Our robotics institute and its partner laboratories study grasping, and bought-in hands cost too much to equip every test rig.
We want a five-fingered robotic hand, left-handed and of adult size, that our own workshop can build and repair.

1. Volume is 20 hands a year. Aim for at most €6,500 a hand in parts and shop hours, and €3,000 once for tooling.
2. It works with objects made for people. The palm is at most 110 mm wide, and the longest fingertip stands at most 260 mm from the arm's face.
3. Mass is at most 650 g, mounting included.
4. It bolts to an ISO 9409-1-50-4-M6 arm flange: four M6 on a 50 mm circle, 31.5 mm pilot, 6 mm dowel.
5. Each finger spreads at least 12° each way, and bends at least 75° at the knuckle and 80° at the next joint, all separately controlled. Under power, the thumb tip meets each of the other four fingertips.
6. It holds 0.5 kg in a wrap grasp shared by five digits, upright or on its side. Typical objects are bottles, tins and hand tools.
7. No driven joint takes more than 6 s from end to end.
8. People reach into the rig. With power off, 3 N at a straight fingertip must push a finger back.
9. Supply is 5 V and 21 W at most. Our external controller gives motor and logic rails and an I2C bus, through up to eight six-wire ribbons with 2 × 3 plugs at 2.54 mm.
10. Use is indoors, dry, at 15 to 30 °C. Technicians must be able to change any motor with hand tools and no adhesive.
11. Our workshop has sheet-metal tools, welding, CNC mills and lathes, vacuum casting and several kinds of plastic printer. Outside firms do moulding, casting, gear cutting, laser work, heat treatment, plating and circuit boards.

# The design

## What one digit must carry

Five digits share 0.5 kg, so each carries 0.1 kg, or 0.98 N. The worst case is a straight digit held level, with the load on its pad. From knuckle to pad is 49.5 + 23 + 18 = 90.5 mm, which needs 0.089 N m. The finger's own weight adds about 0.016 N m. From the spread pivot the lever is 117.5 mm, and the need is about 0.147 N m.

## Where fourteen motors go

Three driven joints a finger and two on the thumb make 14 drives.

| Choice | Options | Decision |
|---|---|---|
| Motor place | In the wrist with tendons; at the joints | At the joints. Tendons pulling both ways need 28 runs through the wrist, all to be kept in tension |
| Last reduction | Worm; spur gears | Spur. A self-locking worm cannot be pushed back by hand |
| Tip joints | Own motor; coupled | Coupled. The joint bosses of the 23 mm middle segment leave 7.5 mm between them, and the motor is 15 mm across. This also saves five motors |

The motor is a flat 3 V gearmotor with encoder, 15 mm across and 14.3 mm long. It lies parallel to the joint it drives, so plain spur gears do the rest. The spread motors lie in the palm, the knuckle motors in the yokes and the middle-joint motors in the first segments.

First segments are up to 27.5 mm wide, but the palm allows pivots only 24.5 to 25.5 mm apart. The pivots are therefore staggered in height and fanned from -10° to 13°.

## Torque at each joint

A 324:1 motor gives 0.03 N m steadily and 0.05 at peak. A 112:1 motor gives 0.0198 and 0.03. Each mesh keeps 90 %.

| Joint | Motor and gears | Needed, N m | Steady / peak, N m | Speed |
|---|---|---|---|---|
| Spread | 324:1, 14:80 | 0.147 | 0.154 / 0.257 | 16°/s |
| Knuckle | 324:1, 14:59 | 0.105 | 0.114 / 0.190 | 21°/s |
| Middle, with tip | 112:1, 12:32 twice | 0.066 | 0.114 / 0.173 | 38°/s |
| Thumb swing | 324:1, 14:59 | 0.10 | 0.114 / 0.190 | 21°/s |
| Thumb bend, with tip | 112:1, 20:32 and 12:32 | 0.068 | 0.068 / 0.104 | 63°/s |

The faster motor would give the knuckle 0.0198 × 4.21 × 0.9 = 0.075 N m, which is too little. One 12:32 stage at the middle joint would give 0.048 N m, also too little.

A smooth upright bottle hangs by friction alone. At rest each knuckle presses its pad with at least 0.114 / 0.0905 = 1.26 N, so four press with 5 N, and palm and thumb press back with as much. To hold 4.9 N, these 10 N need a friction of 0.49. Printed plastic is reckoned at 0.3, or 3 N, and would let the bottle slip. Soft rubber is reckoned at 0.8, or 8 N, so all five pads and the whole face of the palm are cast in it.

## Keeping tooth load off the gearheads

At peak, a 14-tooth pinion of module 0.3 sees 50 N mm / 2.1 mm = 24 N. The gearhead's shaft is meant for only a newton or two of side load. Each motor's pinion therefore runs on two journals of its own and slides on the shaft's flat, so the shaft passes torque only.

The inner journal runs in a bronze bush that also centres the motor. The outer one runs in a bronze bridge on the slow drives, and in the plate over the gears on the bend drives.

Flank pressure at the knuckle is √(25 N × 115,000 MPa / (π × 2 mm × 0.58 mm)), or about 890 MPa. That calls for tempered steel; bronze or plastic wheels would not last. At 30 HRC it bears about 770 MPa lastingly, and steady torque gives 690 MPa. Peaks cost life, so wear must be tested.

## Joints, stops and the thumb

- **Spread:** the yoke turns on a 3 × 30 mm pin gripped for 5 mm at each face of the palm, with an acetal hub in front and a ball bearing behind.
- **Knuckle and middle:** each has two 3 × 6 × 2.5 mm bearings on a collared shaft.
- **Tip:** a crossed link, 23.6 mm between eyes, turns the tip as the middle joint bends.
- **Stops:** the encoders only count, so each drive finds its zero against a stop. Every driven joint has a solid stop at both ends, so no gear tooth serves as one.
- **Thumb base:** a friction clamp set by hand saves a fifteenth motor. Four disc springs keep it loaded. Its hold is estimated at 0.3 N m, against the swing drive's 0.19 N m peak, and is still to be tested.

## Printing 47 pieces, cutting or casting the rest

The hand's body has 19 kinds of piece. Moulds for them would far exceed €3,000, and milled aluminium has twice the density of PETG. Printing needs no tooling, but its holes are not true enough for bearings and gears. Those seats are printed small and reamed, and each bush seat with bridge pegs is reamed in one jig with its peg holes.

| Pieces | Material | Process | What it asks of the shape |
|---|---|---|---|
| Cuff, palm, covers, finger and thumb links | PETG | Filament printing | Layers along prongs and cheeks; stock for reaming |
| Adapter | Aluminium 6061-T6 | Turned, then milled | Round steps, holes from few sides |
| Wheels and pinions | 42CrMo4, phosphated | Turned, hobbed | Hubs below the tooth roots |
| Spread sectors | 42CrMo4, phosphated | Laser-cut, hobbed | Flat, 2 mm thick |
| Bushes | Phosphor bronze | Turned, reamed | Bore and pilot seat in one holding |
| Pinion bridges | Phosphor bronze | Milled | Pegs and bore in one set-up |
| Pivot hubs | Acetal | Turned | Runs dry on steel |
| Facings of pads and palm | Polyurethane rubber, 40 Shore A | Vacuum casting in silicone moulds | Flat floors, over 1 mm of rubber |
| Shafts, anchor pins | Stainless 303 | Turned | Shoulders set the depth |
| Coupling links | Nickel silver | Laser-cut, reamed | 1 mm sheet |
| Axis boards | FR4 | Bought to drawing | 13.6 × 28.3 mm |

Motors, 24 bearings, pins, screws, inserts, disc springs, connectors and the warning plate are bought.

## Seven ribbons out

One board drives two motors, so seven equal boards serve all 14: one on each finger, one in the palm, one behind it and one in the cuff. Each sends one six-wire ribbon to the controller. Motor and bus plugs differ in size, so they cannot be swapped. Cable ties take the pull on the ribbons.

Pulse limits of 0.18 A on nine motors and 0.28 A on five, plus 0.03 A a board, add up to 3.23 A, or 16 W.

## Assembly and motor changes

1. Ream the prints, then press in bushes, melt in inserts and glue in the rubber facings.
2. Build each finger from its core outward: motor, link, middle segment, tip, gears, gear-side plate, yoke, left plate, board and lid.
3. Screw the warning plate to the cuff. Build the thumb, clamp it to its hub, and set it in the cuff with its swing drive below.
4. Fit the palm with its four motors, then set each finger in mesh and press in its spread pin from behind.
5. Lay and tie the ribbons, and close the covers.
6. Bolt the adapter to the arm, slide the hand over it and fit three radial M3 screws.

To reach a spread motor, a punch drives out the finger's pin through the middle hole in the yoke's front. No pinion is glued or pressed to a motor.

## Check against the brief

| Need | Verdict |
|---|---|
| Cost and tooling | Not costed: motor and gear prices, shop hours, hobs and silicone moulds must be added up before release. Printed plastics, coupled tips, a thumb base without a motor and one common board serve it |
| Palm ≤ 110 mm | Met: 96 mm. Seen from the palm, fingers up, the thumb is at the left, as on a left hand |
| Height ≤ 260 mm | Met: 235 mm with the middle finger straight |
| Mass ≤ 650 g | 550 g by estimate; to be weighed |
| Arm flange | Met: four 6.6 mm holes on a 50 mm circle, 31.5 h7 pilot, 6 H7 dowel hole |
| Finger travel | Met joint by joint: 15° each way, 85° and 90°. Full spread needs the neighbours to make way. Knuckle and middle joint cannot both go to their ends, because the fingertip meets its own yoke |
| Thumb to four fingertips | All four by layout, to be tested, with the thumb's base clamped once at 27.5° toward the palm. Bent 10°, the thumb then has its pad 82 mm from the swing axis and 23° further round. Full swing brings it 82 × sin (120° + 23° - 90°) = 65.5 mm across, where the little finger's end comes at 75° and 50°. The other three need 93° of swing or less |
| 0.5 kg wrap grasp | To be tested. The drives just carry it at rest, with only 5 % spare at the spread and almost none at the thumb's bend. If either sags, it needs a higher reduction, for which both have speed to spare. On a smooth upright bottle the rubber should give 8 N of friction for 4.9 N of weight. Where the bottle leans on the printed yokes and not on the palm, only 5 × 0.8 + 5 × 0.3 = 5.5 N are left, so the hold must be tested on such a bottle |
| ≤ 6 s end to end | Met: slowest is the thumb swing, 105° / 21.4°/s = 4.9 s |
| ≤ 3 N push-back | Estimated at 0.6 N; to be tested |
| 5 V, 21 W | Met: 16 W, through seven of the eight ribbons allowed |
| Indoor, dry use | Dry rooms need no seals. Heat isn't shown: a stalled bend motor gives off 0.6 W inside PETG, so the print's temperature must be measured in a long grasp at 30 °C. The open joint wheels need cleaning and fresh grease |
| Motor change | To be tested. Screwdriver, keys, punch and side cutters for a cable tie should do, but a finger's side plates must first be drawn off with their bearings, which sit tight on the knuckle shaft |

Gears that turn backward have a price: when power is cut, the hand drops its load. People reach in below, so the arm's program must keep every lift low over the table, and a yellow plate on the palm side of the cuff tells people never to reach under the load. The hazard stays open until the institute confirms such low lifts; failing that, a guard must keep hands out. There is no slip clutch, so a sharp knock can still damage a gearhead. Either a clutch must be added, or the institute asked whether spare gearmotors will do.

design.py (build123d, millimetres) builds the pieces and their assembly, and ends with product, the parts list, where each made piece names the folder of its shop programs. Its other words: bodies: what moves as one, the first standing still; joins: how the copies of a body hold; joints: a tree, each at 0 in the pose drawn; stops: copies that meet at the end of a range; loops: pins that close a linkage; couples: gears, screws, belts and cables; cables: drawn only; order: each copy with the way it comes from, and how far; show: about six seconds of the product at work; stands: false if it is held, hung or bolted down; mounted: what a wall, door or bench holds; yearly: how many are made in a year; spec: the ratings, loads, sizes and flows of such a product; drives: what moves each axis; tools: tool points with their payload. Part 1 of 4:

FILE: design.py
"""Five-fingered robot hand: fourteen flat gearmotors, spur gears and printed links.

Each link is drawn in its own frame: x across the digit, y toward the back of the hand, z along the link.
An outline is a counter-clockwise list of (u, v, radius): 0 is a corner, a negative radius a hollow.
A hole is (mouth, way in, diameter, depth).
"""

import math
from functools import cache

from build123d import *


X, Y, Z = Vector(1, 0, 0), Vector(0, 1, 0), Vector(0, 0, 1)
CUT, KEEP = Mode.SUBTRACT, Mode.INTERSECT
GAP = 0.3  # between printed pieces that pass each other
LEAD = 0.3  # lead-in of bores and shaft ends

# Gearmotor, Faulhaber 1512 SR IE2-8
MOTOR_D, MOTOR_FLAT = 15, 6.5
MOTOR_L = 14.3  # with its encoder
MOTOR_PILOT_D, MOTOR_PILOT_H, MOTOR_PILOT_FIT = 4, 1, 4.02
MOTOR_SHAFT_D, MOTOR_SHAFT_L, MOTOR_SHAFT_FLAT = 2, 6, 0.5
MOTOR_HOLES_R, MOTOR_HOLES, MOTOR_THREAD_L = 5.5, (60, 180, 300), 2  # three M1.6, counted from the ribbon
MOTOR_BORE, MOTOR_WALL, MOTOR_SCREW_TOP = 15.4, 1.7, 1.4
MOTOR_RIBBON_T, MOTOR_PITCH, BUS_RIBBON_T, BUS_PITCH, WIRES = 0.8, 1, 1, 1.27, 6
RIBBON_WAY, RIBBON_OUT = 7.6, 11.7  # width of a ribbon's channel; the ribbon leaves this far behind the motor's face

# Bearings, pins, screws and ties, with their fits
BEARING, SMALL_BEARING = (3, 6, 2.5), (2, 5, 1.5)  # MR63ZZ and 682
SEAT_D, SMALL_SEAT_D, LIP_D, PROUD = 5.96, 4.96, 4.8, 0.6  # a bearing stands proud to centre its wheel
SHAFT_D, SHAFT_SEAT_D, SHAFT_END_FIT, JOURNAL_OVER, COLLAR_D, COLLAR_L = 4, 3.96, 3.05, 0.005, 4.9, 1
END_BOSS_D, END_BOSS_X, SHAFT_END = 4.6, 10.9, 12.9  # the gear side's plate carries the end of a middle shaft
PIN_D, PIN_TIGHT, PIN_FREE = 2, 1.98, 2.05
DOWEL_D, DOWEL_TIGHT, DOWEL_SLIP, DOWEL_FREE, H8_UNDER = 3, 2.96, 3.05, 3.1, 0.008  # an h8 pin slides in an inner ring
SCREW_D, SCREW_PILOT, SCREW_CLEAR, SCREW_HEAD, SCREW_POCKET = 1.6, 1.25, 1.8, 3, 3.4
INSERT_L, INSERT_HOLE_L, SCREW_SINK, M2_CLEAR, M3_CLEAR, M3_POCKET = 4, 5.5, 0.4, 2.2, 3.4, 6
TIE_W, TIE_T, TIE_HEAD, TIE_SPAN, TIE_PLAY = 2.5, 1, (4.7, 3.6, 5), 7.8, 0.1

# Gears: tempered steel of 30 HRC, phosphated. Teeth, journals and bushes are packed at assembly with a synthetic PTFE grease that is safe for PETG
MODULE, SHIFT, BACKLASH = 0.5, 0.3, 0.04
WHEEL_Z, PINION_Z, THUMB_PINION_Z = 32, 12, 20
CENTRES = MODULE * (WHEEL_Z + PINION_Z) / 2
WHEEL_W, WHEEL_X, WHEEL_ROOM = 2, 7.8, 8.75
WHEEL_SCREWS_R, WHEEL_SCREWS_ANGLE, WHEEL_SINK, WHEEL_BORE = 5.1, 35, 0.2, BEARING[1] + 0.02
PINION_W, PINION_L, PINION_HUB_D, PINION_BORE = 2.9, 5, 4.8, 2.03
PINION_JOURNAL_D, PINION_JOURNAL_L, PINION_JOURNAL_FIT = 3.04, 1.3, 3.1  # a bend pinion's outer end runs, at 45 rpm, in the plate over it
IDLER_X, IDLER_BORE, IDLER_BUSH_SEAT, IDLER_BUSH_D = 7.3, 4.78, 3, 3.02
FINE_MODULE, FINE_PINION_Z, FINE_PINION_W, PINION_FLOAT = 0.3, 14, 2.8, 0.05
FINE_WHEEL_Z, FINE_WHEEL_SHIFT = 59, -0.15  # knuckles and thumb swing, on the same centres as the coarser gears
SECTOR_Z, SECTOR_TEETH, SECTOR_W, SECTOR_STOP_R = 80, 11, 2, 10  # its flanks meet two pins in the palm
SPREAD_CENTRES = FINE_MODULE * (SECTOR_Z + FINE_PINION_Z) / 2

# Each motor's pinion runs on two journals of its own, with less play than the gearhead's shaft has, so that this passes torque only.
# The inner one lies in a bush that also centres the motor, a fine pinion's outer one in a bridge; heights count from the motor's face
BUSH_D, BUSH_SEAT_D, BUSH_BORE, BUSH_STEP, BUSH_LEAD = 5.54, 5.5, 3.5, MOTOR_PILOT_H + 0.05, 0.15
BUSH_L = 1.6  # shorter than the printed wall and pressed flush with its gear side, so that a thin print leaves the pinion its end float
NECK_D, INNER_NECK_L, OUTER_NECK_L, NECK_RELIEF_D, NECK_RELIEF_L = 3.47, 0.55, 1.9, 2.1, 0.5  # the relief clears the round root of the motor's shaft
PINION_BRIDGE_R, PINION_BRIDGE_TOP, PINION_BRIDGE_EAR_R, PINION_BRIDGE_HOLES = 2.8, 6.6, 2, (120, 240)
PINION_BRIDGE_SEAT, PINION_BRIDGE_ROOM, BRIDGE_SCREW_SEAT = MOTOR_WALL + FINE_PINION_W + 2 * PINION_FLOAT, 5.8, 4.5
BRIDGE_PEG_D, BRIDGE_PEG_FIT, BRIDGE_PEG_L = 2.98, 3, 1.3  # two hollow pegs round the screws locate the bridge

# Fingers: spread pivot (x, z), middle of the fan, and the spread, knuckle and middle angles as they stand
FINGERS = {"index": (-41.5, 96.5, -10, -10, 34, 9),
           "middle": (-16, 106.5, -2.5, 3, 45.5, 5),
           "ring": (9, 96, 6.5, 10.5, 48, 11),
           "little": (33.5, 84, 13, 15, 56, 13.5)}
SPREAD, KNUCKLE_RANGE, MIDDLE_RANGE = 15, (-15, 85), (-15, 90)
FIRST_L, MIDDLE_L = 49.5, 23

# Yoke
YOKE_HALF, YOKE_FRONT, YOKE_BACK, YOKE_FORK, YOKE_CREASE = 7.5, -16.5, 16.5, 10.7, 11.3
FORK_FRONT, CAP_Y, FRAME_FRONT, FRAME_BACK = -14, -10.7, -7.7, 11.2
YOKE_FLOAT, YOKE_NAPE, SPREAD_PIN_L, SPREAD_PIN_LAND = 0.2, (14.5, 21), 30, 5
YOKE_SCREWS = [-5.4, 5.4]
BARREL, BARREL_R, KNUCKLE_ANGLE, KNUCKLE_BOSS_R = (1, 19.5), 9.2, 43, 4.5
YOKE_SWEEP = (-16.6, 20.2, -8)  # the hollow from the crease up to the barrel
YOKE_RIBBON_TURN = 60  # from the mesh
HEEL_IN, HEEL_ANGLE, HEEL_WEB, HORN_R, HORN_TOP, HORN_BACK = 4.5, 50, 8.5, 8, 0.8, 2  # two heels of the core, with a web between them, stop on the yoke's horns

# First segment
CORE_HALF, CORE_BACK, BACK = 7.1, 7.1, 14
CORE_FOOT, CORE_TOP = (-14.2, 16.3), (-9.3, 41.1)
FOOT_R = 1.5
TONGUE_HALF, TONGUE_R, TONGUE_BLEND = 1.8, 7, (1.2, 2)
TONGUE_SPUR, CHEEK_PAD, SOCKET_ROOM = (2, 6), (-9.2, -6.5), (1.8, 6.5)  # the middle joint's stops; depth and length of the knuckle socket's room
IDLER_ANGLE, FINGER_MOTOR_ANGLE = -70, -120
PLATE_SCREWS, LEFT_SEATS = [(-7.6, 38.5), (-10.3, 19.7)], (-9.9, -10.8)
PLATE_DOWEL, PLATE_DOWEL_L = (0.5, 16), 20
LEFT_FACE, LEFT_CAP, LEFT_EAR_IN, LEFT_EAR_R = -9.4, -10.4, -8.1, 8
RIGHT_FACE, GEAR_FLOOR, GEAR_FACE, CAP_FACE, CAP_R = 11.4, 12.5, 13.7, 14.5, 8.3
EAR_IN, EAR_OUT, EAR_R, PLATE_CORNER = 9.8, 13, 7.5, 4
RIGHT_EAR = [(0, 0, EAR_R), (8.5, 13, 0), (8.5, 20, 0), (-10.5, 20, 0), (-10.5, 17, 0), (-13.5, 11, -6)]
LEFT_EAR = [*RIGHT_EAR[:-1], (-8.4, 12.6, -4), (-8.2, 7.4, -3.3)]  # its throat passes the pinion bridge
MOTOR_BOSS, BOSS_HOLES, BOSS_HOLE_D = (0.5, 26), [(5.7, 22.7), (-7, 24.3)], 2.2  # a third hole lies on the motor's axis
# The plates' outer faces flow from one level into the next: (level, where it starts to rise, where it is reached), along z, along y or as radii
PLATE_SKIN = range(-16, 17, 2), range(-9, 61, 2)
LEFT_TAPER, LEFT_SHOULDER, LEFT_TOE, LEFT_BACK, LEFT_HUB = (LEFT_CAP, 47, 35), (-12, 32, 27), (-10.8, 8, 0), (LEFT_FACE, 4, 17), (-EAR_OUT, 18, 7)
RIGHT_SHOULDER, RIGHT_BACK, RIGHT_HUB, IDLER_SWELL, MOTOR_SWELL = (13.3, 32, 27), (RIGHT_FACE, 6, 16), (EAR_OUT, 16, 11), (GEAR_FACE, 13, 7.5), (CAP_FACE, 14, 5)
SEAM = 0.4
LOOP_Y, LOOP_X, LOOP_R, LOOP_CHANNEL = 7.55, 5.9, 2.5, 3.9  # the bend motor's ribbon crosses under the board and turns round its far edge: slack to plug the board outside the finger

# Middle segment, link and fingertip
CHEEK_IN, CHEEK_R, CHEEK_END_R, CHEEK_CAP = 4.6, 8, 7.5, -8.8
WEB = [(-6, 9.5, 0), (6, 9.5, 0), (6, 15.2, 0), (-6, 15.2, 0)]
BRIDGE = [(-CHEEK_R, 9.5, 0), (-5.4, 9.5, 0), (-5.4, 15.8, 0), (-CHEEK_R, 17, 0)]
COVER_FACE, COVER_CAP, COVER_FOOT, COVER_SCREW = 11, 12.8, 9, (2.3, 12.3)
ANCHOR_R, ANCHOR_ANGLE, CRANK_R, CRANK_ANGLE, CRANK_ACCESS = 4.5, 35, 5.25, 50, 3.2
LINK_L, LINK_T, LINK_X, LINK_EYE_R, LINK_W = 23.6, 1, 2.1, 2.2, 2.2
ANCHOR_PIN_L, ANCHOR_HEAD, ANCHOR_HEAD_X, ANCHOR_COLLAR_D, ANCHOR_EYE = 7.5, (3.8, 1), LINK_X + LINK_T + 0.1, 2.45, 2.5
ANCHOR_BOSS = (2.7, 40)  # inner radius and half angle of the boss that lengthens the anchor pin's seat
LINK_BENDS = [(3.6, -1.2), (18.7, 0.9)]
TIP_LEFT, TIP_RIGHT, TIP_TONGUE, TIP_PAD, TIP_FOOT, TIP_BEVEL = -7.4, 10.2, 4.3, -7.6, 7, 1
TONGUE_FACE, TONGUE_RIBS = -6.9, [2.2, 4, 5.8]
TIP_ROOT = [(0, 0, 5.5), (6.4, 5.5, 0), (3, 9, 0), (TONGUE_FACE, 9, 0), (TONGUE_FACE, 1.5, 0)]
TIP_CURL = (7.4, 18, 15)
TIP = [(TIP_PAD, TIP_FOOT, 0), (-2, TIP_FOOT, 0), (4, 5.5, 0), (6.8, 5.5, 0), (2.8, 22.3, 2.4), (-2, 25.6, 3.6), TIP_CURL]
TIP_TAPER = ((-6, 20), (7, 5), 13)  # the line on the side where the taper starts, and its angle
RIB_R, RIB_HIGH, RIB_PITCH, RIB_TOP, RIB_LENGTHS = 0.6, 0.3, 1.9, 25, [6, 8.5, 10.5] + [12] * 7
TIP_FACING, THUMB_FACING, FACING_RIM = (-10, -5.9, 8.8, 22.15), (-10, -3.7, 9.95, 20.5), 2  # cast rubber with most of the ribs: y and z from and to, and the rim beside it

# Thumb
THUMB_AT, THUMB_SWING, THUMB_TILT, THUMB_BEND = (-32, -9), 54, 17, 36
THUMB_SWING_RANGE, THUMB_BASE_RANGE, THUMB_BEND_RANGE = (15, 120), (-27.5, 27.5), (0, 90)
THUMB_MOTOR_OUT, THUMB_MOTOR_UP = 25.3, 10
THUMB_IDLER = (0, MODULE * (WHEEL_Z + THUMB_PINION_Z) / 2)
THUMB_JOINT = (0, THUMB_IDLER[1] + CENTRES)
HUB_R, HUB_H, NECK_R, HUB_LINE = 7.3, 12, 5, 6.5
HUB_FOOT_R, HUB_FOOT = 6.7, -3.9  # through the deck to its wheel
HUB_STOP_R, HUB_STOP_ANGLES, HUB_PIN_L = 8.3, (40, 65), 20  # a lug that runs in a notch of the deck
SET_SCREW_ANGLE, SET_SCREW_Z, SET_SCREW_L, SET_SCREW_INSERT_R = -94, 3, 6, 6.8
LUG_R, LUG_Z, HUB_LUGS, HOUSING_LUGS = 3.5, -13.4, [(-7.2, -3.6), (0.7, 4.3)], [(-3.6, 0.7), (4.3, 7)]  # their faces are filed to a push fit
CLAMP_D, CLAMP_L, CLAMP_CLEAR, CLAMP_NUT_D, CLAMP_NUT_L = 2.5, 16, 2.8, 3.5, 3.3  # the screw's head is underneath
# Two nested pairs of disc springs, pressed half flat by a third of a turn, keep 160 N on the lugs' three faces: they hold 0.3 N m
CLAMP_WASHER, DISC_SPRING, DISC_CONE = (2.7, 6, 0.5), (3.2, 6, 0.3), 0.075  # bore, outside, thickness; a free disc's cone is 0.15 high
LUG_X = LUG_R - CORE_HALF
HOUSING = [(-5.6, -4.6, 5), (6.3, -5.6, 4), (0.7, 2, 10), (8.8, 15.6, 0), (-10.3, 15.6, 0), (9, 4, 20)]
HOUSING_END, NOSE_R = 17.3, 7.2
THUMB_RIBBON_ANGLE = 120
THUMB_EXIT, THUMB_EXIT_W, THUMB_EXIT_L = (-8.6, 2.3), 2.5, 7.8  # the ribbon passes the gears in a channel of their cover, into which it is laid from the side
THUMB_PLUG_WAY = (-9.2, -5.9, 2.1, 11.6)  # its plug goes through the housing's floor here
THUMB_WINDOW = [(-9.2, 11.6, 0), (-9.6, 1.5, 0), (-5, 1.5, 0), (0.6, 6, 0), (-0.4, 11.6, 0)]
THUMB_HOLES, THUMB_SCREWS = [(-8.4, 13.8), (-6.8, -6.8)], [(-8.6, -4.6), (7.9, -5.8)]
THUMB_PLATE_FACE, THUMB_CAP_FACE, THUMB_PLATE_R = -9.6, -10.6, 7.2
THUMB_PLATE = [(0, 0, THUMB_PLATE_R), (0, MIDDLE_L, THUMB_PLATE_R), (20.7, 11, 30)]
THUMB_BRIDGE = [(5.2, 8.3, 0), (THUMB_PLATE_R, 8.3, 0), (THUMB_PLATE_R, 14.5, 0), (5.2, 14.5, 0)]
STOP_ANGLE, STOP_SLOT_W, STOP_PIN_D = 94, 2.2, 1.5
STOP_RECESS, STOP_RECESS_DEPTH = 71, 0.8  # the slot runs on as a shallow recess
THUMB_WHEEL_TURN, THUMB_SHAFT_STOP = -2 * 360 / WHEEL_Z, -5  # the wheel's screw heads pass the idler; the shaft stops on a step in its seat
THUMB_CRANK_R, THUMB_CRANK_ANGLE = 4.9, 60
THUMB_TIP_LEFT, THUMB_TIP_RIGHT = -8.6, 7.6
THUMB_TIP = [(-6, TIP_FOOT, 0), (-2, TIP_FOOT, 0), (4, 5.5, 0), (6.8, 5.5, 0), (6.8, 25.2, 0), (2.4, 18.8, 7.5)]
THUMB_TIP_ROOT = [(0, 0, 5.5), (6.4, 5.5, 0), (3, 9, 0), (-5.7, 9, 0), (-4.6, 2.5, 2.3)]
THUMB_TAPER, THUMB_RIBS = ((-5, 20), (7, 19), 13), [9, 10.9, 12.8, 14.7, 16.6, 18.5]

# Axis board
BOARD_HALF, BOARD_L, BOARD_T, BOARD_Y, BOARD_Z = 6.8, 28.3, 0.8, 9, 11.5
BOARD_HOLES, BOARD_SIDE_SOCKET, BOARD_POST_D = [(-4, 9.5), (3.5, 25.8)], 18.1, 3.8
JST_SH = (8, 4.25, 2.9), (6.8, 3, 1.9), (7, 2, 2.8)  # motors, six poles at 1, for wires to 0.8: socket, plug's nose and plug's grip
JST_GH = (10.75, 4.05, 4.25), (8.75, 3, 3), (8.75, 2.7, 4)  # bus, six poles at 1.25, for wires to 1: neither plug fits the other's socket
CONNECTORS = {"bus": JST_GH, "a": JST_SH, "b": JST_SH}
SOCKET_MOUTHS = {"bus": ((0, 0.7, BOARD_T), -Y, Z), "a": ((0, 0.7, 0), -Y, -Z), "b": ((0.6, BOARD_SIDE_SOCKET, BOARD_T), -X, Z)}
LID_BACK, LID_T, LID_FOOT, LID_SINK, LID_TAIL, LID_TAIL_T, LID_TIE = 15.4, 1.1, 8.2, 2.7, 3.9, 2.9, 5.4
LID_RIB_X, LID_RIBS = 5.7, [(-1, LID_FOOT, 18.2), (1, LID_FOOT, 25.3), (1, 34, 40.1)]  # side, from and to; they leave the sockets' solder tails free
LID_PAD = (11.8, 17.3, 25.3)  # y, and z from and to between the sockets

# Adapter: underneath, the tool's side of ISO 9409-1-50-4-M6. It is bolted to the arm first; the cuff then goes over it
ADAPTER_D, ADAPTER_H, SPIGOT_D, SPIGOT_H, ADAPTER_CHAMFER = 60, 13.6, 53.8, 6.4, 0.5
ADAPTER_BORE, ADAPTER_HOLLOW, ADAPTER_FLOOR = 25, 34, 4
ISO_PILOT, ISO_PILOT_H, ISO_R, ISO_DOWEL, ISO_DOWEL_L, REAM_STOCK = 31.49, 2.5, 25, 6, 7, 0.2  # pilot 31.5 h7, dowel hole 6 H7
ISO_CLEAR, ISO_HEAD_ROOM, ISO_HEAD_H = 6.6, 11, 6.5  # for four ISO 4762 M6 x 20
CUFF_SCREW_ANGLES, CUFF_SCREW_Z, CUFF_THREAD_L = (20, 90, 160), ADAPTER_H + SPIGOT_H / 2, 7.5  # three M3 from outside, which fit one way only

# Cuff
BAND_R, BAND_TOP, BAND_LINE, CUFF_R, CUFF_IN_R, CUFF_BEVEL, DECK, DECK_T = 34, 22.7, 20, 31, 27, 3.6, 44, 3
BOSS_R, BOSS_FOOT, BOSS_BEVEL, BOSS_BLEND = 11, 16.6, 1.5, 2.5
BAND_MARK = (-68, 1.6, 0.7)  # angle, width and height of a notch in the band's edge
THUMB_CABLE_SLOT = (173.5, 28.6, 9.2, 4.4)  # angle, height, length and width
WARNING_ARC, WARNING_SCREWS, WARNING_Z, WARNING_H, WARNING_T = (-117, -33), (-113.5, -36.5), 33, 12, 1  # a plate on the palm's side; arc and screws are angles
CUFF_BOARD, CUFF_BOARD_ANGLE, CUFF_POST_H = (-4, -2), -7, 7
BRACKET_TOP, BRACKET_T, BRACKET_R, BRACKET_MOTOR_R, BRACKET_EAR_R = 37.8, 3, 9.2, 8, 2.6
BRACKET_SCREWS, BRACKET_RIM_R, SWING_PIN_L = [(-24, 0.6), (-14.5, -19)], 9.5, 6

# Palm
KNUCKLE_R, KNUCKLE_DROP = 10.3, 4.2  # a round boss and its cap, centred under each spread pivot
CAP_SCREWS, CAP_SINK, CAP_VENT = [(-4.5, 6), (4.5, 6)], 0.5, (7.6, -0.3)
FRAME = [(-20.5, DECK, 0), (24, DECK, 0), (29, 54, -5), (40.5, 68.5, 3), (43, 80, 0), (33.5, 83, 0), (21, 85, 0), (9, 95, 0), (-4, 97.5, 0),
         (-16, 105, 0), (-29, 97.5, 0), (-41.5, 95, 0), (-50.5, 90, 0), (-46.5, 72, 4), (-37, 62, 0), (-25.5, 57, -5)]
FRAME_WALL, FRAME_SEAM_Y, FRAME_SEAM_TOP = 2, 0.8, 68
PALM_ROOM = [(-16, 52, 2), (17.7, 52, 2), (19.7, 76, 0), (-3, 82.5, 0), (-10, 87, 0), (-24, 87, 0), (-33, 81, 0), (-41.3, 81, 0), (-34.5, 75.3, 6.8),
             (-27, 68.5, 0), (-23, 64.5, 0), (-19.7, 60.5, 0), (-18, 58, 0)]
SPREAD_RIBBON_TURNS, LITTLE_LOOP = {"index": 180, "middle": 180, "ring": 180, "little": -60}, ((22.5, 69), 10.6, 1)  # centre, radius and floor of that ribbon's room
PALM_BOARD, PALM_POST_H, HOOD_BOARD, SPACER_L = (-12, 65), 5.8, (11.5, 58), 5  # one board in the palm, one on its back
PALM_WINDOWS = [(-19.5, -12, 60.4, 69.6), (4.8, 10.8, 58, 66), (-10.6, -2.6, 50.5, 53.5), (15.7, 19.2, 54, 62)]  # for ribbons and plugs
FRAME_SCREWS, FRAME_DOWELS = [(-13, 2), (17.5, 5), (1.5, -3.5)], [(-6.5, 5), (9.5, 3)]
VENT = (5, 13, 6, FRAME_BACK - FRAME_WALL)  # air way between palm and cuff
SWING_BOSS_R, SWING_BOSS_Z = 5.3, (62, 69)
PALM_FACING_Y = -13  # all of the palm before this level is cast rubber
PALM_PEGS, PALM_PEG_D, PALM_PEG_FIT, PALM_PEG_L = [(-37, 76), (-12, 52), (15, 50), (18, 72)], 4, 3.96, 3.5
PALM_SCREWS = [(-45.5, 73.5, 3, PALM_FACING_Y, 6.4), (23.3, 61.7, 2.5, PALM_FACING_Y, 5.4)]  # x, z, thread, seat, pocket
PALM = [(-12.5, 40, 7), (17, 40, 7), (29.5, 52.5, -5.5), (40, 68.8, 3.8), (-15.5, 92.5, 8.5), (-44.5, 74.3, 7.8), (-40, 60.5, -6), (-31.3, 49.5, -11.8)]
PALM_HOLLOW, PALM_BEVEL, SCALLOP_R, SCALLOP_BEVEL, PALM_SKIN = 14.5, 2.2, KNUCKLE_R + GAP, 1.8, (range(-56, 51, 2), range(30, 121, 2))
# Two mounds rise from the hollow; each pair is where a slope starts and where it ends
THENAR_H, THENAR_CENTRE, THENAR_RADII, THENAR_RAMP = 3.8, (-40.5, 38), (47.5, 39.5), (7, -17)
MOUND_H, MOUND_RAMP, MOUND_TOP, MOUND_WING = 3.2, (2, 20), (83, 66), (50, 22)
HOOD_SHOULDER, HOOD_TOP, HOOD_WALL, HOOD_SCREWS, HOOD_NOTCHES = 60, 76, 1.6, [(1.5, 47), (-0.8, 70)], [58, 115]
GUARD = [(-20, 66, 3), (24, 64, 3), (34.3, 66.6, 3.6), (38.7, 74, 2.9), (38.7, 81, 2.9), (21.7, 87.3, -3), (9, 91.8, KNUCKLE_R), (-3.6, 99.5, -2.3),
         (-16, 102.3, KNUCKLE_R), (-29, 100, -2.6), (-41.5, 92.3, 9.5), (-45, 79, 4.5)]  # the back cover runs on over the spread gears
GUARD_IN, GUARD_WALL = FRAME_BACK - MOTOR_WALL + PINION_BRIDGE_TOP + GAP, 1.2
NOTCH_W, NOTCH_H, NOTCH_RIBBON_H, HOOD_TIE_R, CUFF_TIE_R = 8.2, 2.5, 1.7, 25.7, 24.3  # a tie behind each opening takes the pull on a ribbon
RIBBON_PLUG, PLUG_WIRES_AT = (12.2, 6, 8.5), 3  # two rows of three at 2.54


def toward(angle, radius=1, centre=(0, 0)):
    return centre[0] + radius * math.cos(math.radians(angle)), centre[1] + radius * math.sin(math.radians(angle))


def tip_angle(middle, crank=CRANK_ANGLE, radius=CRANK_R):
    """The angle at which the crossed link holds the tip when the joint before it stands at middle."""
    y, z = toward(90 - ANCHOR_ANGLE - middle, ANCHOR_R, (0, -MIDDLE_L))
    span = math.hypot(y, z)
    return math.degrees(math.atan2(-y, z) % math.tau - math.acos((radius**2 + span**2 - LINK_L**2) / (2 * radius * span))) - crank


SEAT_L = BEARING[2] - PROUD
KNUCKLE = toward(KNUCKLE_ANGLE, CENTRES, BARREL)
MIDDLE_JOINT, TIP_JOINT = (0, FIRST_L), (0, MIDDLE_L)
IDLER = toward(IDLER_ANGLE, CENTRES, MIDDLE_JOINT)
FINGER_MOTOR = toward(FINGER_MOTOR_ANGLE, CENTRES, IDLER)
ANCHOR = toward(90 - ANCHOR_ANGLE, ANCHOR_R, MIDDLE_JOINT)
THUMB_ANCHOR = toward(90 - ANCHOR_ANGLE, ANCHOR_R, THUMB_JOINT)
THUMB_STOP = toward(90 - STOP_ANGLE, ANCHOR_R, THUMB_JOINT)
CRANK, THUMB_CRANK = toward(90 + CRANK_ANGLE, CRANK_R), toward(90 + THUMB_CRANK_ANGLE, THUMB_CRANK_R)
CRANK_HOLE = toward(90 + CRANK_ANGLE + tip_angle(9), CRANK_R, TIP_JOINT)
THUMB_TIP_ANGLE = tip_angle(THUMB_BEND, THUMB_CRANK_ANGLE, THUMB_CRANK_R)
THUMB_CRANK_HOLE = toward(90 + THUMB_CRANK_ANGLE + THUMB_TIP_ANGLE, THUMB_CRANK_R, TIP_JOINT)
WHEEL_COUNTERSINK = SCREW_HEAD + 0.3 + 2 * WHEEL_SINK
WHEEL_SCREWS, THUMB_WHEEL_SCREWS = ([toward(90 + turn + way * WHEEL_SCREWS_ANGLE, WHEEL_SCREWS_R) for way in (-1, 1)] for turn in (0, THUMB_WHEEL_TURN))
KNUCKLE_BOSSES = [(x, z - KNUCKLE_DROP) for x, z, *_ in FINGERS.values()]
SECTOR_HALF = SECTOR_TEETH * 180 / SECTOR_Z
SECTOR_STOP_ANGLE = SECTOR_HALF + SPREAD + math.degrees(math.asin(PIN_D / 2 / SECTOR_STOP_R))
SPREAD_STOPS = {f: [toward(-90 - fan + way * SECTOR_STOP_ANGLE, SECTOR_STOP_R, (x, z)) for way in (1, -1)] for f, (x, z, fan, *_) in FINGERS.items()}
SWING_MOTOR = toward(0, CENTRES, THUMB_AT)
SWING_PIN_TOP = DECK + HUB_FOOT + SEAT_L
CUFF_POSTS = [toward(CUFF_BOARD_ANGLE + 90, u, toward(CUFF_BOARD_ANGLE, v, CUFF_BOARD)) for u, v in BOARD_HOLES]
ISO_HOLES = [toward(45 + 90 * k, ISO_R) for k in range(4)]
TIE_ON_ONE = BUS_RIBBON_T + TIE_PLAY
TIE_ON_TWO, TIE_ON_TAIL = TIE_ON_ONE + MOTOR_RIBBON_T, TIE_ON_ONE + LID_TAIL_T
FORK_BACK = FRAME_BACK + YOKE_FLOAT + SECTOR_W
PIVOT_HUB_W = CAP_Y - YOKE_FLOAT - FORK_FRONT
PALM_FLOOR = FRAME_BACK - FRAME_WALL
HUB_PIN_TOP = SWING_BOSS_Z[0] - DECK + BEARING[2] + 0.2
THUMB_PLATE_IN = -CORE_HALF - GAP
BEND_PINION_X = GEAR_FLOOR - 2 * PINION_FLOAT
BEND_PINION_L = BEND_PINION_X - CORE_HALF - PINION_FLOAT
BRIDGE_EARS = [toward(a, MOTOR_HOLES_R) for a in PINION_BRIDGE_HOLES]

# Shafts: (diameter, x from, x to) of each step
JOURNAL, SMALL_JOURNAL = BEARING[0] + JOURNAL_OVER, SMALL_BEARING[0] + JOURNAL_OVER
KNUCKLE_SHAFT = [(JOURNAL, -EAR_IN - SEAT_L, PROUD - EAR_IN), (SHAFT_D, PROUD - EAR_IN, YOKE_HALF), (COLLAR_D, YOKE_HALF, YOKE_HALF + COLLAR_L),
                 (SHAFT_D, YOKE_HALF + COLLAR_L, EAR_IN - PROUD), (JOURNAL, EAR_IN - PROUD, EAR_IN + SEAT_L)]
MIDDLE_SHAFT = [(JOURNAL, LEFT_CAP, BEARING[2] - WHEEL_X), (SHAFT_D, BEARING[2] - WHEEL_X, -TONGUE_HALF - COLLAR_L), (COLLAR_D, -TONGUE_HALF - COLLAR_L, -TONGUE_HALF),
                (SHAFT_D, -TONGUE_HALF, WHEEL_X - SEAT_L), (JOURNAL, WHEEL_X - SEAT_L, SHAFT_END)]
THUMB_SHAFT = [(SMALL_JOURNAL, THUMB_PLATE_IN - SMALL_BEARING[2], THUMB_PLATE_IN), (JOURNAL, THUMB_PLATE_IN, THUMB_SHAFT_STOP),
               (SHAFT_D, THUMB_SHAFT_STOP, WHEEL_X - SEAT_L), (JOURNAL, WHEEL_X - SEAT_L, SHAFT_END)]

# Holes that are drilled or reamed to size after printing
CHEEK_FITS, THUMB_CHEEK_FITS = ([((WHEEL_X, 0, 0), -X, SEAT_D, SEAT_L), *[((WHEEL_X, *p), -X, SCREW_PILOT, WHEEL_X - CHEEK_IN) for p in [*screws, COVER_SCREW]]]
                                for screws in (WHEEL_SCREWS, THUMB_WHEEL_SCREWS))
SHAFT_END_L, DOWEL_END_L = SHAFT_END + 0.2 - END_BOSS_X, PLATE_DOWEL_L / 2 - CORE_HALF + 0.4
FITS = {
    "yoke": [((YOKE_HALF, *KNUCKLE), -X, SHAFT_SEAT_D, 2 * YOKE_HALF), ((0, YOKE_BACK, 0), -Y, SEAT_D, BEARING[2])],
    "core": [((-TONGUE_HALF, *MIDDLE_JOINT), X, SHAFT_SEAT_D, 2 * TONGUE_HALF), ((TONGUE_HALF, *ANCHOR), -X, PIN_TIGHT, TONGUE_HALF + CHEEK_IN - GAP),
             ((CORE_HALF, *IDLER), -X, PIN_TIGHT, 7.6), ((CORE_HALF, *PLATE_DOWEL), -X, PIN_TIGHT, 2 * CORE_HALF),
             *[((CORE_HALF, *p), -X, SCREW_PILOT, 2 * CORE_HALF) for p in PLATE_SCREWS], *[((-u, BOARD_Y, BOARD_Z + v), -Y, SCREW_PILOT, 5) for u, v in BOARD_HOLES]],
    "left_plate": [((-EAR_IN, 0, 0), -X, SEAT_D, SEAT_L), *[((-EAR_IN, *p), -X, SCREW_PILOT, EAR_OUT - EAR_IN) for p in WHEEL_SCREWS],
                   ((LEFT_EAR_IN, *MIDDLE_JOINT), -X, SHAFT_END_FIT, LEFT_EAR_IN - LEFT_CAP), ((-CORE_HALF, *PLATE_DOWEL), -X, PIN_FREE, DOWEL_END_L)],
    "gear_plate": [((EAR_IN, 0, 0), X, SEAT_D, SEAT_L), ((GEAR_FACE, *IDLER), -X, PIN_FREE, GEAR_FACE - GEAR_FLOOR), ((CORE_HALF, *PLATE_DOWEL), X, PIN_FREE, DOWEL_END_L),
                   ((END_BOSS_X, *MIDDLE_JOINT), X, SHAFT_END_FIT, SHAFT_END_L), ((GEAR_FLOOR, *FINGER_MOTOR), X, PINION_JOURNAL_FIT, PINION_JOURNAL_L)],
    "middle": [*CHEEK_FITS, ((-WHEEL_X, 0, 0), X, SEAT_D, BEARING[2]), ((WHEEL_X, *TIP_JOINT), -X, PIN_TIGHT, 2 * WHEEL_X)],
    "fingertip": [((TIP_TONGUE, 0, 0), -X, PIN_FREE, 2 * TIP_TONGUE), ((TIP_TONGUE, *CRANK), -X, PIN_TIGHT, 2 * TIP_TONGUE)],
    "thumb_hub": [((0, 0, HUB_FOOT), Z, SEAT_D, SEAT_L), *[((-v, u, HUB_FOOT), Z, SCREW_PILOT, 4) for u, v in WHEEL_SCREWS],
                  ((0, 0, SWING_BOSS_Z[0] - DECK - GAP), -Z, DOWEL_TIGHT, SWING_BOSS_Z[0] - DECK - GAP - HUB_PIN_TOP + HUB_PIN_L)],
    "swing_bracket": [((*THUMB_AT, SWING_PIN_TOP - BEARING[2]), -Z, DOWEL_TIGHT, SWING_PIN_L - BEARING[2])],
    "thumb_housing": [((TONGUE_HALF, *THUMB_JOINT), -X, SHAFT_SEAT_D, TONGUE_HALF - THUMB_SHAFT_STOP), ((TONGUE_HALF, *THUMB_ANCHOR), -X, PIN_TIGHT, CORE_HALF + TONGUE_HALF),
                      ((-CORE_HALF, *THUMB_STOP), X, STOP_PIN_D - 0.01, 5.5), ((CORE_HALF, *THUMB_IDLER), -X, PIN_TIGHT, 7.6),
                      *[((CORE_HALF, *p), -X, SCREW_PILOT, 5) for p in THUMB_SCREWS]],
    "thumb_gear_cover": [((GEAR_FACE, *THUMB_IDLER), -X, PIN_FREE, GEAR_FACE - GEAR_FLOOR), ((END_BOSS_X, *THUMB_JOINT), X, SHAFT_END_FIT, SHAFT_END_L),
                         ((GEAR_FLOOR, 0, 0), X, PINION_JOURNAL_FIT, GEAR_FACE - GEAR_FLOOR)],
    "thumb_link": [*THUMB_CHEEK_FITS, ((WHEEL_X, *TIP_JOINT), -X, PIN_TIGHT, 2 * WHEEL_X + 1), ((THUMB_PLATE_IN, 0, 0), -X, SMALL_SEAT_D, SMALL_BEARING[2])],
    "thumb_tip": [((TIP_TONGUE, 0, 0), -X, PIN_FREE, 2 * TIP_TONGUE), ((TIP_TONGUE, *THUMB_CRANK), -X, PIN_TIGHT, 2 * TIP_TONGUE)],
    "palm_frame": [((*THUMB_AT, SWING_BOSS_Z[0]), Z, SEAT_D, BEARING[2]), *[((*p, DECK), Z, DOWEL_TIGHT, 6) for p in FRAME_DOWELS],
                   *[((x, FRAME_BACK, z), -Y, DOWEL_TIGHT, FRAME_BACK - FRAME_FRONT) for x, z, *_ in FINGERS.values()],
                   *[((x, FRAME_BACK, z), -Y, PIN_TIGHT, 8 - SECTOR_W - YOKE_FLOAT) for pair in SPREAD_STOPS.values() for x, z in pair]],
    "cuff": [*[((*p, DECK), -Z, DOWEL_FREE, DECK_T) for p in FRAME_DOWELS],
             *[((*p, DECK - DECK_T - CUFF_POST_H), Z, SCREW_PILOT, 4.7) for p in CUFF_POSTS], *[((*p, BRACKET_TOP), Z, SCREW_PILOT, 4) for p in BRACKET_SCREWS],
             *[((*toward(a, CUFF_R), WARNING_Z), -Vector(*toward(a)), SCREW_PILOT, CUFF_R - CUFF_IN_R + 1) for a in WARNING_SCREWS]],
}


# Sketches and features that many pieces share

def outline(rounds, inset=0):
    """The face inside a band that is stretched over the rounds, drawn in by inset."""
    rounds = [(u, v, r - inset if r else 0) for u, v, r in rounds]
    pairs = list(zip(rounds, rounds[1:] + rounds[:1]))
    normals = [math.degrees(math.atan2(b[1] - a[1], b[0] - a[0]) - math.acos((a[2] - b[2]) / math.dist(a[:2], b[:2]))) for a, b in pairs]
    edges = []
    for k, (a, b) in enumerate(pairs):
        if a[2]:
            turn = (normals[k] - normals[k - 1]) % 360 - (360 if a[2] < 0 else 0)
            edges.append(Edge.make_three_point_arc(*(toward(normals[k - 1] + turn * t, a[2], a) for t in (0, 0.5, 1))))
        edges.append(Edge.make_line(toward(normals[k], a[2], a), toward(normals[k], b[2], b)))
    return Face(Wire(edges))


def disc(centre, radius):
    return Face(Wire.make_circle(radius, Plane(origin=(*centre, 0))))


def box(u0, u1, v0, v1):
    return outline([(u0, v0, 0), (u1, v0, 0), (u1, v1, 0), (u0, v1, 0)])


def strip(start, angle, length, width):
    ends = (start, -90), (toward(angle, length, start), -90), (toward(angle, length, start), 90), (start, 90)
    return outline([(*toward(angle + side, width / 2, p), 0) for p, side in ends])


def across(face, x0, x1, mode=Mode.ADD, frame=Location()):
    """Extrudes a (y, z) sketch from x0 to x1."""
    extrude(frame * (Plane.YZ.offset(x0) * face), amount=x1 - x0, dir=Plane(frame).x_dir, mode=mode)


def deep(face, y0, y1, mode=Mode.ADD, frame=Location()):
    """Extrudes an (x, z) sketch from y0 to y1."""
    extrude(frame * (Plane.XZ.offset(-y0) * face), amount=y1 - y0, dir=Plane(frame).y_dir, mode=mode)


def upright(face, z0, z1, mode=Mode.ADD):
    """Extrudes an (x, y) sketch from z0 to z1."""
    extrude(Plane.XY.offset(z0) * face, amount=z1 - z0, dir=Z, mode=mode)


def ease(value, start, end):
    """0 before start, 1 beyond end, and an S between them."""
    t = min(max((value - start) / (end - start), 0), 1)
    return t * t * (3 - 2 * t)


def flow(level, *slopes):
    """A level that eases into others in turn; each slope is a place, and the (level, start, end) that holds along it."""
    for place, (other, start, end) in slopes:
        level += (other - level) * ease(place, start, end)
    return level


def skin(plane, columns, rows, height):
    """Keeps what lies between the plane and a smooth face, lofted through one section a row."""
    sections = []
    for v in rows:
        crown = [Vector(u, v, height(u, v)) for u in columns]
        back = [crown[-1], Vector(columns[-1], v), Vector(columns[0], v), crown[0]]
        sections.append(plane * Face(Wire([Edge.make_spline(crown, parameters=list(columns)), *(Edge.make_line(a, b) for a, b in zip(back, back[1:]))])))
    loft(sections, mode=KEEP)


def turned(at, way, points, mode=Mode.ADD):
    """Revolves (radius, length) points about the line from at along way."""
    plane = Plane(origin=at, z_dir=way)
    section = Face(Wire.make_polygon([plane.from_local_coords((r, 0, z)) for r, z in points]))
    revolve(section, Axis(at, way), mode=mode)


def hole(at, way, d, depth, lead=0):
    mouth = [(d / 2 + lead, 0), (d / 2, lead)] if lead else [(d / 2, 0)]
    turned(at, way, [(0, 0), *mouth, (d / 2, depth), (0, depth)], CUT)


def post(at, way, d, height, bevel=0):
    top = [(d / 2, height - bevel), (d / 2 - bevel, height)] if bevel else [(d / 2, height)]
    turned(at, way, [(0, 0), (d / 2, 0), *top, (0, height)])


def countersink(at, way, depth, sunk=0):
    """For a countersunk 1.6 screw whose top lies sunk below at."""
    rim = SCREW_HEAD / 2 + 0.1
    turned(at, way, [(0, 0), (rim, 0), (rim, sunk + 0.05), (SCREW_CLEAR / 2, sunk + 0.05 + rim - SCREW_CLEAR / 2), (SCREW_CLEAR / 2, depth), (0, depth)], CUT)


def fits(piece):
    for at, way, d, depth in FITS[piece]:
        hole(at, way, d, depth, LEAD if d > PIN_FREE else 0)


def spot(at, way, ahead=None):
    """The place of a piece whose z runs along way, and its x along ahead."""
    return Plane(origin=at, x_dir=ahead, z_dir=way).location


def side(angle):
    """A direction in a link's (y, z) plane."""
    return Vector(0, *toward(angle))


def motor_holes(motor, height, angles=MOTOR_HOLES):
    return [(motor * Pos(*toward(angle, MOTOR_HOLES_R), height)).position for angle in angles]


def motor_seat(motor, room, sunk=MOTOR_HOLES):
    """Cuts a motor's room, and its screw holes through the wall before it."""
    way = Plane(motor).z_dir
    hole(motor.position - way * room, way, MOTOR_BORE, room, LEAD)
    for at in motor_holes(motor, MOTOR_WALL, sunk):
        countersink(at, -way, MOTOR_WALL, MOTOR_WALL - MOTOR_SCREW_TOP)


def bridged_seat(drive, room):
    """One sunk screw holds the motor until the bridge's two go in."""
    motor_seat(drive, room, [0])


def bridge_room():
    """The face that a pinion bridge needs to be kept free."""
    return outline([(0, 0, PINION_BRIDGE_R + GAP), *((*p, PINION_BRIDGE_EAR_R + GAP) for p in BRIDGE_EARS)])


def wedge(centre, radius, start, end):
    rim = [toward(a, radius, centre) for a in (start, (start + end) / 2, end)]
    return Face(Wire([Edge.make_line(centre, rim[0]), Edge.make_three_point_arc(*rim), Edge.make_line(rim[-1], centre)]))


def half_tooth(teeth, module, shift, radius, thinner):
    """Half the angle of a 20 degree involute tooth at that radius."""
    pressure, base = math.radians(20), module * teeth / 2 * math.cos(math.radians(20))
    there = math.acos(min(base / radius, 1))
    return math.degrees((math.pi / 2 + 2 * shift * math.tan(pressure) - thinner / module) / teeth + math.tan(pressure) - pressure - math.tan(there) + there)


def tip_radius(teeth, module, shift):
    return module * (teeth / 2 + 1 + shift)


def spur(teeth, module, shift):
    """A spur gear with a tooth on +x."""
    top = tip_radius(teeth, module, shift)
    root = top - 2.25 * module
    foot = max(root, module * teeth / 2 * math.cos(math.radians(20)))
    flank = [(half_tooth(teeth, module, shift, r, BACKLASH), r) for r in (foot, (foot + top) / 2, top)]
    edges, pitch = [], 360 / teeth
    for k in range(teeth):
        up, down = [toward(k * pitch - a, r) for a, r in flank], [toward(k * pitch + a, r) for a, r in flank[::-1]]
        floor = [toward(k * pitch + a, root) for a in (flank[0][0], pitch / 2, pitch - flank[0][0])]
        edges += [Edge.make_three_point_arc(*p) for p in (up, (up[-1], toward(k * pitch, top), down[0]), down, floor)]
        if foot > root:
            edges += [Edge.make_line(down[-1], floor[0]), Edge.make_line(floor[-1], toward((k + 1) * pitch - flank[0][0], foot))]
    return Face(Wire(edges))


def d_bore():
    """The bore on a motor's flatted shaft."""
    radius, flat = PINION_BORE / 2, MOTOR_SHAFT_FLAT + (PINION_BORE - MOTOR_SHAFT_D) / 2
    half = math.sqrt(radius**2 - flat**2)
    return Face(Wire([Edge.make_three_point_arc((flat, half), (-radius, 0), (flat, -half)), Edge.make_line((flat, -half), (flat, half))]))


def sector_blank(radius):
    """A round hub, and a fan of that radius about +x whose straight flanks are the spread's stops."""
    return disc((0, 0), YOKE_HALF) + wedge((0, 0), radius, -SECTOR_HALF, SECTOR_HALF)


# On a motor's face, x points along its ribbon; on a slow drive's, to the mesh
CORE_MOTOR_AT = spot((CORE_HALF - MOTOR_WALL, *FINGER_MOTOR), X, Y)
THUMB_MOTOR_AT = spot((CORE_HALF - MOTOR_WALL, 0, 0), X, side(THUMB_RIBBON_ANGLE))
KNUCKLE_DRIVE_AT = spot((MOTOR_WALL - YOKE_HALF, *BARREL), -X, side(KNUCKLE_ANGLE))
SWING_DRIVE_AT = spot((*SWING_MOTOR, BRACKET_TOP - MOTOR_WALL), Z, -X)
SPREAD_DRIVES_AT = {f: Pos(x, 0, z) * Rot(0, fan, 0) * spot((0, FRAME_BACK - MOTOR_WALL, -SPREAD_CENTRES), Y, Z) for f, (x, z, fan, *_) in FINGERS.items()}
YOKE_MOTOR_AT, SWING_MOTOR_AT = KNUCKLE_DRIVE_AT * Rot(0, 0, YOKE_RIBBON_TURN), SWING_DRIVE_AT * Rot(0, 0, 180)
SPREAD_MOTORS_AT = {f: at * Rot(0, 0, SPREAD_RIBBON_TURNS[f]) for f, at in SPREAD_DRIVES_AT.items()}
HOUSING_AT = spot((-THUMB_MOTOR_OUT, -LUG_X, THUMB_MOTOR_UP), (-toward(THUMB_TILT)[0], 0, toward(THUMB_TILT)[1]), Y)
PALM_BOARD_AT = spot((PALM_BOARD[0], PALM_FLOOR - PALM_POST_H - BOARD_T, PALM_BOARD[1]), Y, Z)
HOOD_BOARD_AT = spot((HOOD_BOARD[0], FRAME_BACK + SPACER_L, HOOD_BOARD[1]), Y, -Z)

# A motor's bush sets the centres of its gears, so its seat is reamed too, in one jig with the holes for a bridge's pegs
for holder, seat, pegs in (("core", CORE_MOTOR_AT, ()), ("thumb_housing", THUMB_MOTOR_AT, ()), ("yoke", KNUCKLE_DRIVE_AT, PINION_BRIDGE_HOLES),
                           ("swing_bracket", SWING_DRIVE_AT, PINION_BRIDGE_HOLES), *(("palm_frame", at, PINION_BRIDGE_HOLES) for at in SPREAD_DRIVES_AT.values())):
    FITS[holder].append(((seat * Pos(0, 0, MOTOR_WALL)).position, -Plane(seat).z_dir, BUSH_SEAT_D, MOTOR_WALL))
    FITS[holder] += [(at, -Plane(seat).z_dir, BRIDGE_PEG_FIT, MOTOR_WALL) for at in motor_holes(seat, MOTOR_WALL, pegs)]

# Wrist and palm

def make_adapter():
    top, c = ADAPTER_H + SPIGOT_H, ADAPTER_CHAMFER
    with BuildPart() as adapter:
        turned((0, 0, 0), Z, [(ADAPTER_BORE / 2, -ISO_PILOT_H), (ISO_PILOT / 2 - c, -ISO_PILOT_H), (ISO_PILOT / 2, c - ISO_PILOT_H), (ISO_PILOT / 2, 0),
                              (ADAPTER_D / 2 - c, 0), (ADAPTER_D / 2, c), (ADAPTER_D / 2, ADAPTER_H), (SPIGOT_D / 2, ADAPTER_H), (SPIGOT_D / 2, top - c), (SPIGOT_D / 2 - c, top),
                              (ADAPTER_HOLLOW / 2 + c, top), (ADAPTER_HOLLOW / 2, top - c), (ADAPTER_HOLLOW / 2, ADAPTER_FLOOR), (ADAPTER_BORE / 2, ADAPTER_FLOOR)])
        for p in ISO_HOLES:
            hole((*p, 0), Z, ISO_CLEAR, ADAPTER_H)
            hole((*p, ADAPTER_H), Z, ISO_HEAD_ROOM, SPIGOT_H)
        hole((ISO_R, 0, 0), Z, ISO_DOWEL, ISO_DOWEL_L)
        hole((ISO_R, 0, 0), Z, ISO_DOWEL - REAM_STOCK, ISO_DOWEL_L + 1)
        for angle in CUFF_SCREW_ANGLES:
            mouth, inward = (*toward(angle, SPIGOT_D / 2), CUFF_SCREW_Z), -Vector(*toward(angle))
            hole(mouth, inward, 3, CUFF_THREAD_L)  # M3
            hole(mouth, inward, 2.5, (SPIGOT_D - ADAPTER_HOLLOW) / 2 + 1)
    return adapter.part


def boss_blend(way):
    """The round that fills the corner between the cuff's drum and the thumb's boss, on one side."""
    apart, reach = math.hypot(*THUMB_AT), CUFF_R + BOSS_BLEND
    turn = math.acos((apart**2 + reach**2 - (BOSS_R + BOSS_BLEND) ** 2) / (2 * apart * reach))
    centre = toward(math.degrees(math.atan2(THUMB_AT[1], THUMB_AT[0]) + way * turn), reach)
    return outline([(0, 0, 0), (*THUMB_AT, 0), (*centre, 0)][::way]) - disc(centre, BOSS_BLEND + 0.01)


def make_cuff():
    ceiling = DECK - DECK_T
    with BuildPart() as cuff:
        turned((0, 0, 0), Z, [(0, ADAPTER_H), (BAND_R, ADAPTER_H), (BAND_R, BAND_LINE - 0.3), (BAND_R - 0.2, BAND_LINE), (BAND_R, BAND_LINE + 0.3), (BAND_R, BAND_TOP),
                              (CUFF_R, BAND_TOP + BAND_R - CUFF_R), (CUFF_R, DECK - CUFF_BEVEL), (CUFF_R - CUFF_BEVEL, DECK), (0, DECK)])
        upright(disc((0, 0), CUFF_R) & box(-CUFF_R, CUFF_R, FRAME_BACK, CUFF_R + 1), DECK - CUFF_BEVEL, DECK)  # square seat of the back cover
        turned((*THUMB_AT, 0), Z, [(0, BOSS_FOOT), (BOSS_R - 0.6, BOSS_FOOT), (BOSS_R, BOSS_FOOT + BOSS_BEVEL), (BOSS_R, DECK - BOSS_BEVEL), (BOSS_R - BOSS_BEVEL, DECK), (0, DECK)])
        for way in (-1, 1):
            upright(boss_blend(way), BAND_TOP, DECK - CUFF_BEVEL)
        hole((0, 0, ADAPTER_H), Z, 2 * CUFF_IN_R, ceiling - ADAPTER_H, 0.6)
        for p in ISO_HOLES:
            hole((*p, ADAPTER_H), Z, ISO_HEAD_ROOM, ISO_HEAD_H)  # room for the heads of the arm's screws
        for angle in CUFF_SCREW_ANGLES:
            outward = Vector(*toward(angle))
            seat = spot(outward * CUFF_R + Z * CUFF_SCREW_Z, outward, Z)
            extrude(seat * outline([(0, 0, M3_POCKET / 2), (-SPIGOT_H, 0, M3_POCKET / 2)]), amount=BAND_R - CUFF_R + 1, dir=outward, mode=CUT)
            hole(seat.position, -outward, M3_CLEAR, CUFF_R - CUFF_IN_R + 1)
        angle, width, height = BAND_MARK
        upright(strip(toward(angle, BAND_R - height), angle, 2 * height, width), ADAPTER_H, ADAPTER_H + height, CUT)
        upright(disc(THUMB_AT, BRACKET_R + 0.2) + disc(SWING_MOTOR, BRACKET_MOTOR_R + GAP), ADAPTER_H, ceiling, CUT)  # room for the swing drive
        hole((*THUMB_AT, DECK), -Z, 2 * (HUB_FOOT_R + GAP), DECK_T)
        upright(wedge(THUMB_AT, HUB_STOP_R + GAP, *(a + swing for a, swing in zip(HUB_STOP_ANGLES, THUMB_SWING_RANGE))), ceiling, DECK, CUT)  # its ends stop the swing
        extrude(SWING_DRIVE_AT * (bridge_room() + box(0, CENTRES, -2.5, 2.5)), amount=PINION_BRIDGE_TOP + GAP, dir=Z, mode=CUT)
        for p in BRACKET_SCREWS:
            post((*p, ceiling), -Z, 2 * BRACKET_EAR_R, ceiling - BRACKET_TOP)
        angle, height, length, width = THUMB_CABLE_SLOT
        upright(strip(toward(angle, CUFF_IN_R - 3), angle, 12, width), height - length / 2, height + length / 2, CUT)
        for p in CUFF_POSTS:
            post((*p, ceiling), -Z, BOARD_POST_D, CUFF_POST_H)
        for p in FRAME_SCREWS:
            hole((*p, DECK), -Z, M3_CLEAR, DECK_T)
        upright(box(*VENT), ceiling, DECK, CUT)
        fits("cuff")
    return cuff.part


def make_swing_bracket():
    bottom = BRACKET_TOP - BRACKET_T
    with BuildPart() as bracket:
        upright(disc(THUMB_AT, BRACKET_R), bottom, BRACKET_TOP)  # closes the thumb's boss
        for p in BRACKET_SCREWS:
            upright(outline([(*SWING_MOTOR, BRACKET_MOTOR_R - 3), (*p, BRACKET_EAR_R)]), bottom, BRACKET_TOP)
        upright(disc(SWING_MOTOR, BRACKET_RIM_R) & disc((0, 0), CUFF_IN_R - GAP), bottom, BRACKET_TOP)
        post((*SWING_MOTOR, BRACKET_TOP), -Z, 2 * BRACKET_MOTOR_R, MOTOR_WALL)
        post((*THUMB_AT, BRACKET_TOP), Z, LIP_D, SWING_PIN_TOP - BEARING[2] - BRACKET_TOP)  # shoulder of the inner ring
        bridged_seat(SWING_DRIVE_AT, BRACKET_T - MOTOR_WALL)
        for p in BRACKET_SCREWS:
            hole((*p, bottom), Z, SCREW_CLEAR, BRACKET_T)
            hole((*p, bottom), Z, SCREW_POCKET, SCREW_SINK)
        for way in (-1, 1):  # the wheel's screws go in through these
            hole((*toward(THUMB_SWING + 180 + way * WHEEL_SCREWS_ANGLE, WHEEL_SCREWS_R, THUMB_AT), bottom), Z, SCREW_POCKET + 0.2, BRACKET_T)
        fits("swing_bracket")
    return bracket.part


def bridge_foot():
    return outline([(*p, PINION_BRIDGE_EAR_R) for p in BRIDGE_EARS])


def bridge_arm():
    rear = BRIDGE_EARS[0][0] - PINION_BRIDGE_EAR_R
    return outline([(0, 0, PINION_BRIDGE_R), (rear, PINION_BRIDGE_R, 0), (rear, -PINION_BRIDGE_R, 0)])


def make_pinion_bridge():
    with BuildPart() as bridge:
        upright(bridge_foot(), MOTOR_WALL, BRIDGE_SCREW_SEAT)
        upright(bridge_arm(), BRIDGE_SCREW_SEAT, PINION_BRIDGE_TOP)
        hole((0, 0, MOTOR_WALL), Z, PINION_BRIDGE_ROOM, PINION_BRIDGE_SEAT - MOTOR_WALL)
        hole((0, 0, PINION_BRIDGE_SEAT), Z, BUSH_BORE, PINION_BRIDGE_TOP - PINION_BRIDGE_SEAT, BUSH_LEAD)
        for p in BRIDGE_EARS:
            post((*p, MOTOR_WALL), -Z, BRIDGE_PEG_D, BRIDGE_PEG_L)
            hole((*p, 0), Z, SCREW_CLEAR, PINION_BRIDGE_SEAT)
    return bridge.part


def make_motor_bush():
    with BuildPart() as bush:
        post((0, 0, BUSH_L), -Z, BUSH_D, BUSH_L, BUSH_LEAD)
        hole((0, 0, 0), Z, BUSH_BORE, BUSH_L)
        hole((0, 0, 0), Z, MOTOR_PILOT_FIT, BUSH_STEP, BUSH_LEAD)
    return bush.part


def make_palm_frame():
    with BuildPart() as frame:
        deep(outline(FRAME), FRAME_FRONT, FRAME_BACK)
        seam = Plane.XZ.offset(-FRAME_SEAM_Y) * (box(0, 50, DECK, FRAME_SEAM_TOP) - Pos(-SEAM, 0) * outline(FRAME))
        extrude(seam, amount=3 * SEAM, dir=(1, -2, 0), mode=CUT)  # down the little finger's side; its sloping flank needs no support
        for centre in KNUCKLE_BOSSES:
            deep(disc(centre, KNUCKLE_R), FRAME_FRONT, FRAME_BACK)
        upright(outline([(*THUMB_AT, SWING_BOSS_R), (THUMB_AT[0] + SWING_BOSS_R, 0, 0), (THUMB_AT[0] - SWING_BOSS_R, 0, 0)]), *SWING_BOSS_Z)
        deep(outline(PALM_ROOM), FRAME_FRONT, PALM_FLOOR, CUT)
        deep(wedge(*LITTLE_LOOP[:2], 0, 180), FRAME_FRONT, LITTLE_LOOP[2], CUT)
        for at in SPREAD_DRIVES_AT.values():
            bridged_seat(at, FRAME_BACK - MOTOR_WALL - FRAME_FRONT)
        for x, z in KNUCKLE_BOSSES:
            hole((x, FRAME_FRONT + SPREAD_PIN_LAND, z + KNUCKLE_DROP), Y, M3_CLEAR, FRAME_BACK - FRAME_FRONT - 2 * SPREAD_PIN_LAND)  # the spread pin is gripped at both faces
            for u, v in CAP_SCREWS:
                hole((x + u, FRAME_FRONT, z + v), Y, SCREW_PILOT, 4.5)
        for p in BOARD_HOLES:
            seat = (PALM_BOARD_AT * Pos(*p, BOARD_T)).position
            post(seat, Y, BOARD_POST_D, PALM_POST_H)
            hole(seat, Y, SCREW_PILOT, 4.7)
            seat = (HOOD_BOARD_AT * Pos(*p, -SPACER_L)).position
            post(seat, -Y, BOARD_POST_D, 4.7)
            hole(seat, -Y, SCREW_PILOT, 4.7)
        for window in PALM_WINDOWS:
            deep(box(*window), PALM_FLOOR, FRAME_BACK, CUT)
        post((HOOD_SCREWS[1][0], PALM_FLOOR, HOOD_SCREWS[1][1]), -Y, 5, 3.2)
        for x, z in HOOD_SCREWS:
            hole((x, FRAME_BACK, z), -Y, 1.7, 5.2)
        for x, z, thread, *_ in PALM_SCREWS:
            hole((x, FRAME_FRONT, z), Y, thread + 1, INSERT_HOLE_L)
        for p in FRAME_SCREWS:
            hole((*p, DECK), Z, 4, INSERT_L)
            hole((*p, DECK), Z, M3_CLEAR, INSERT_HOLE_L + 1)
        hole((*THUMB_AT, SWING_BOSS_Z[0]), Z, LIP_D, BEARING[2] + 1)
        upright(box(*VENT), DECK, PALM_ROOM[0][1], CUT)
        fits("palm_frame")
    return frame.part
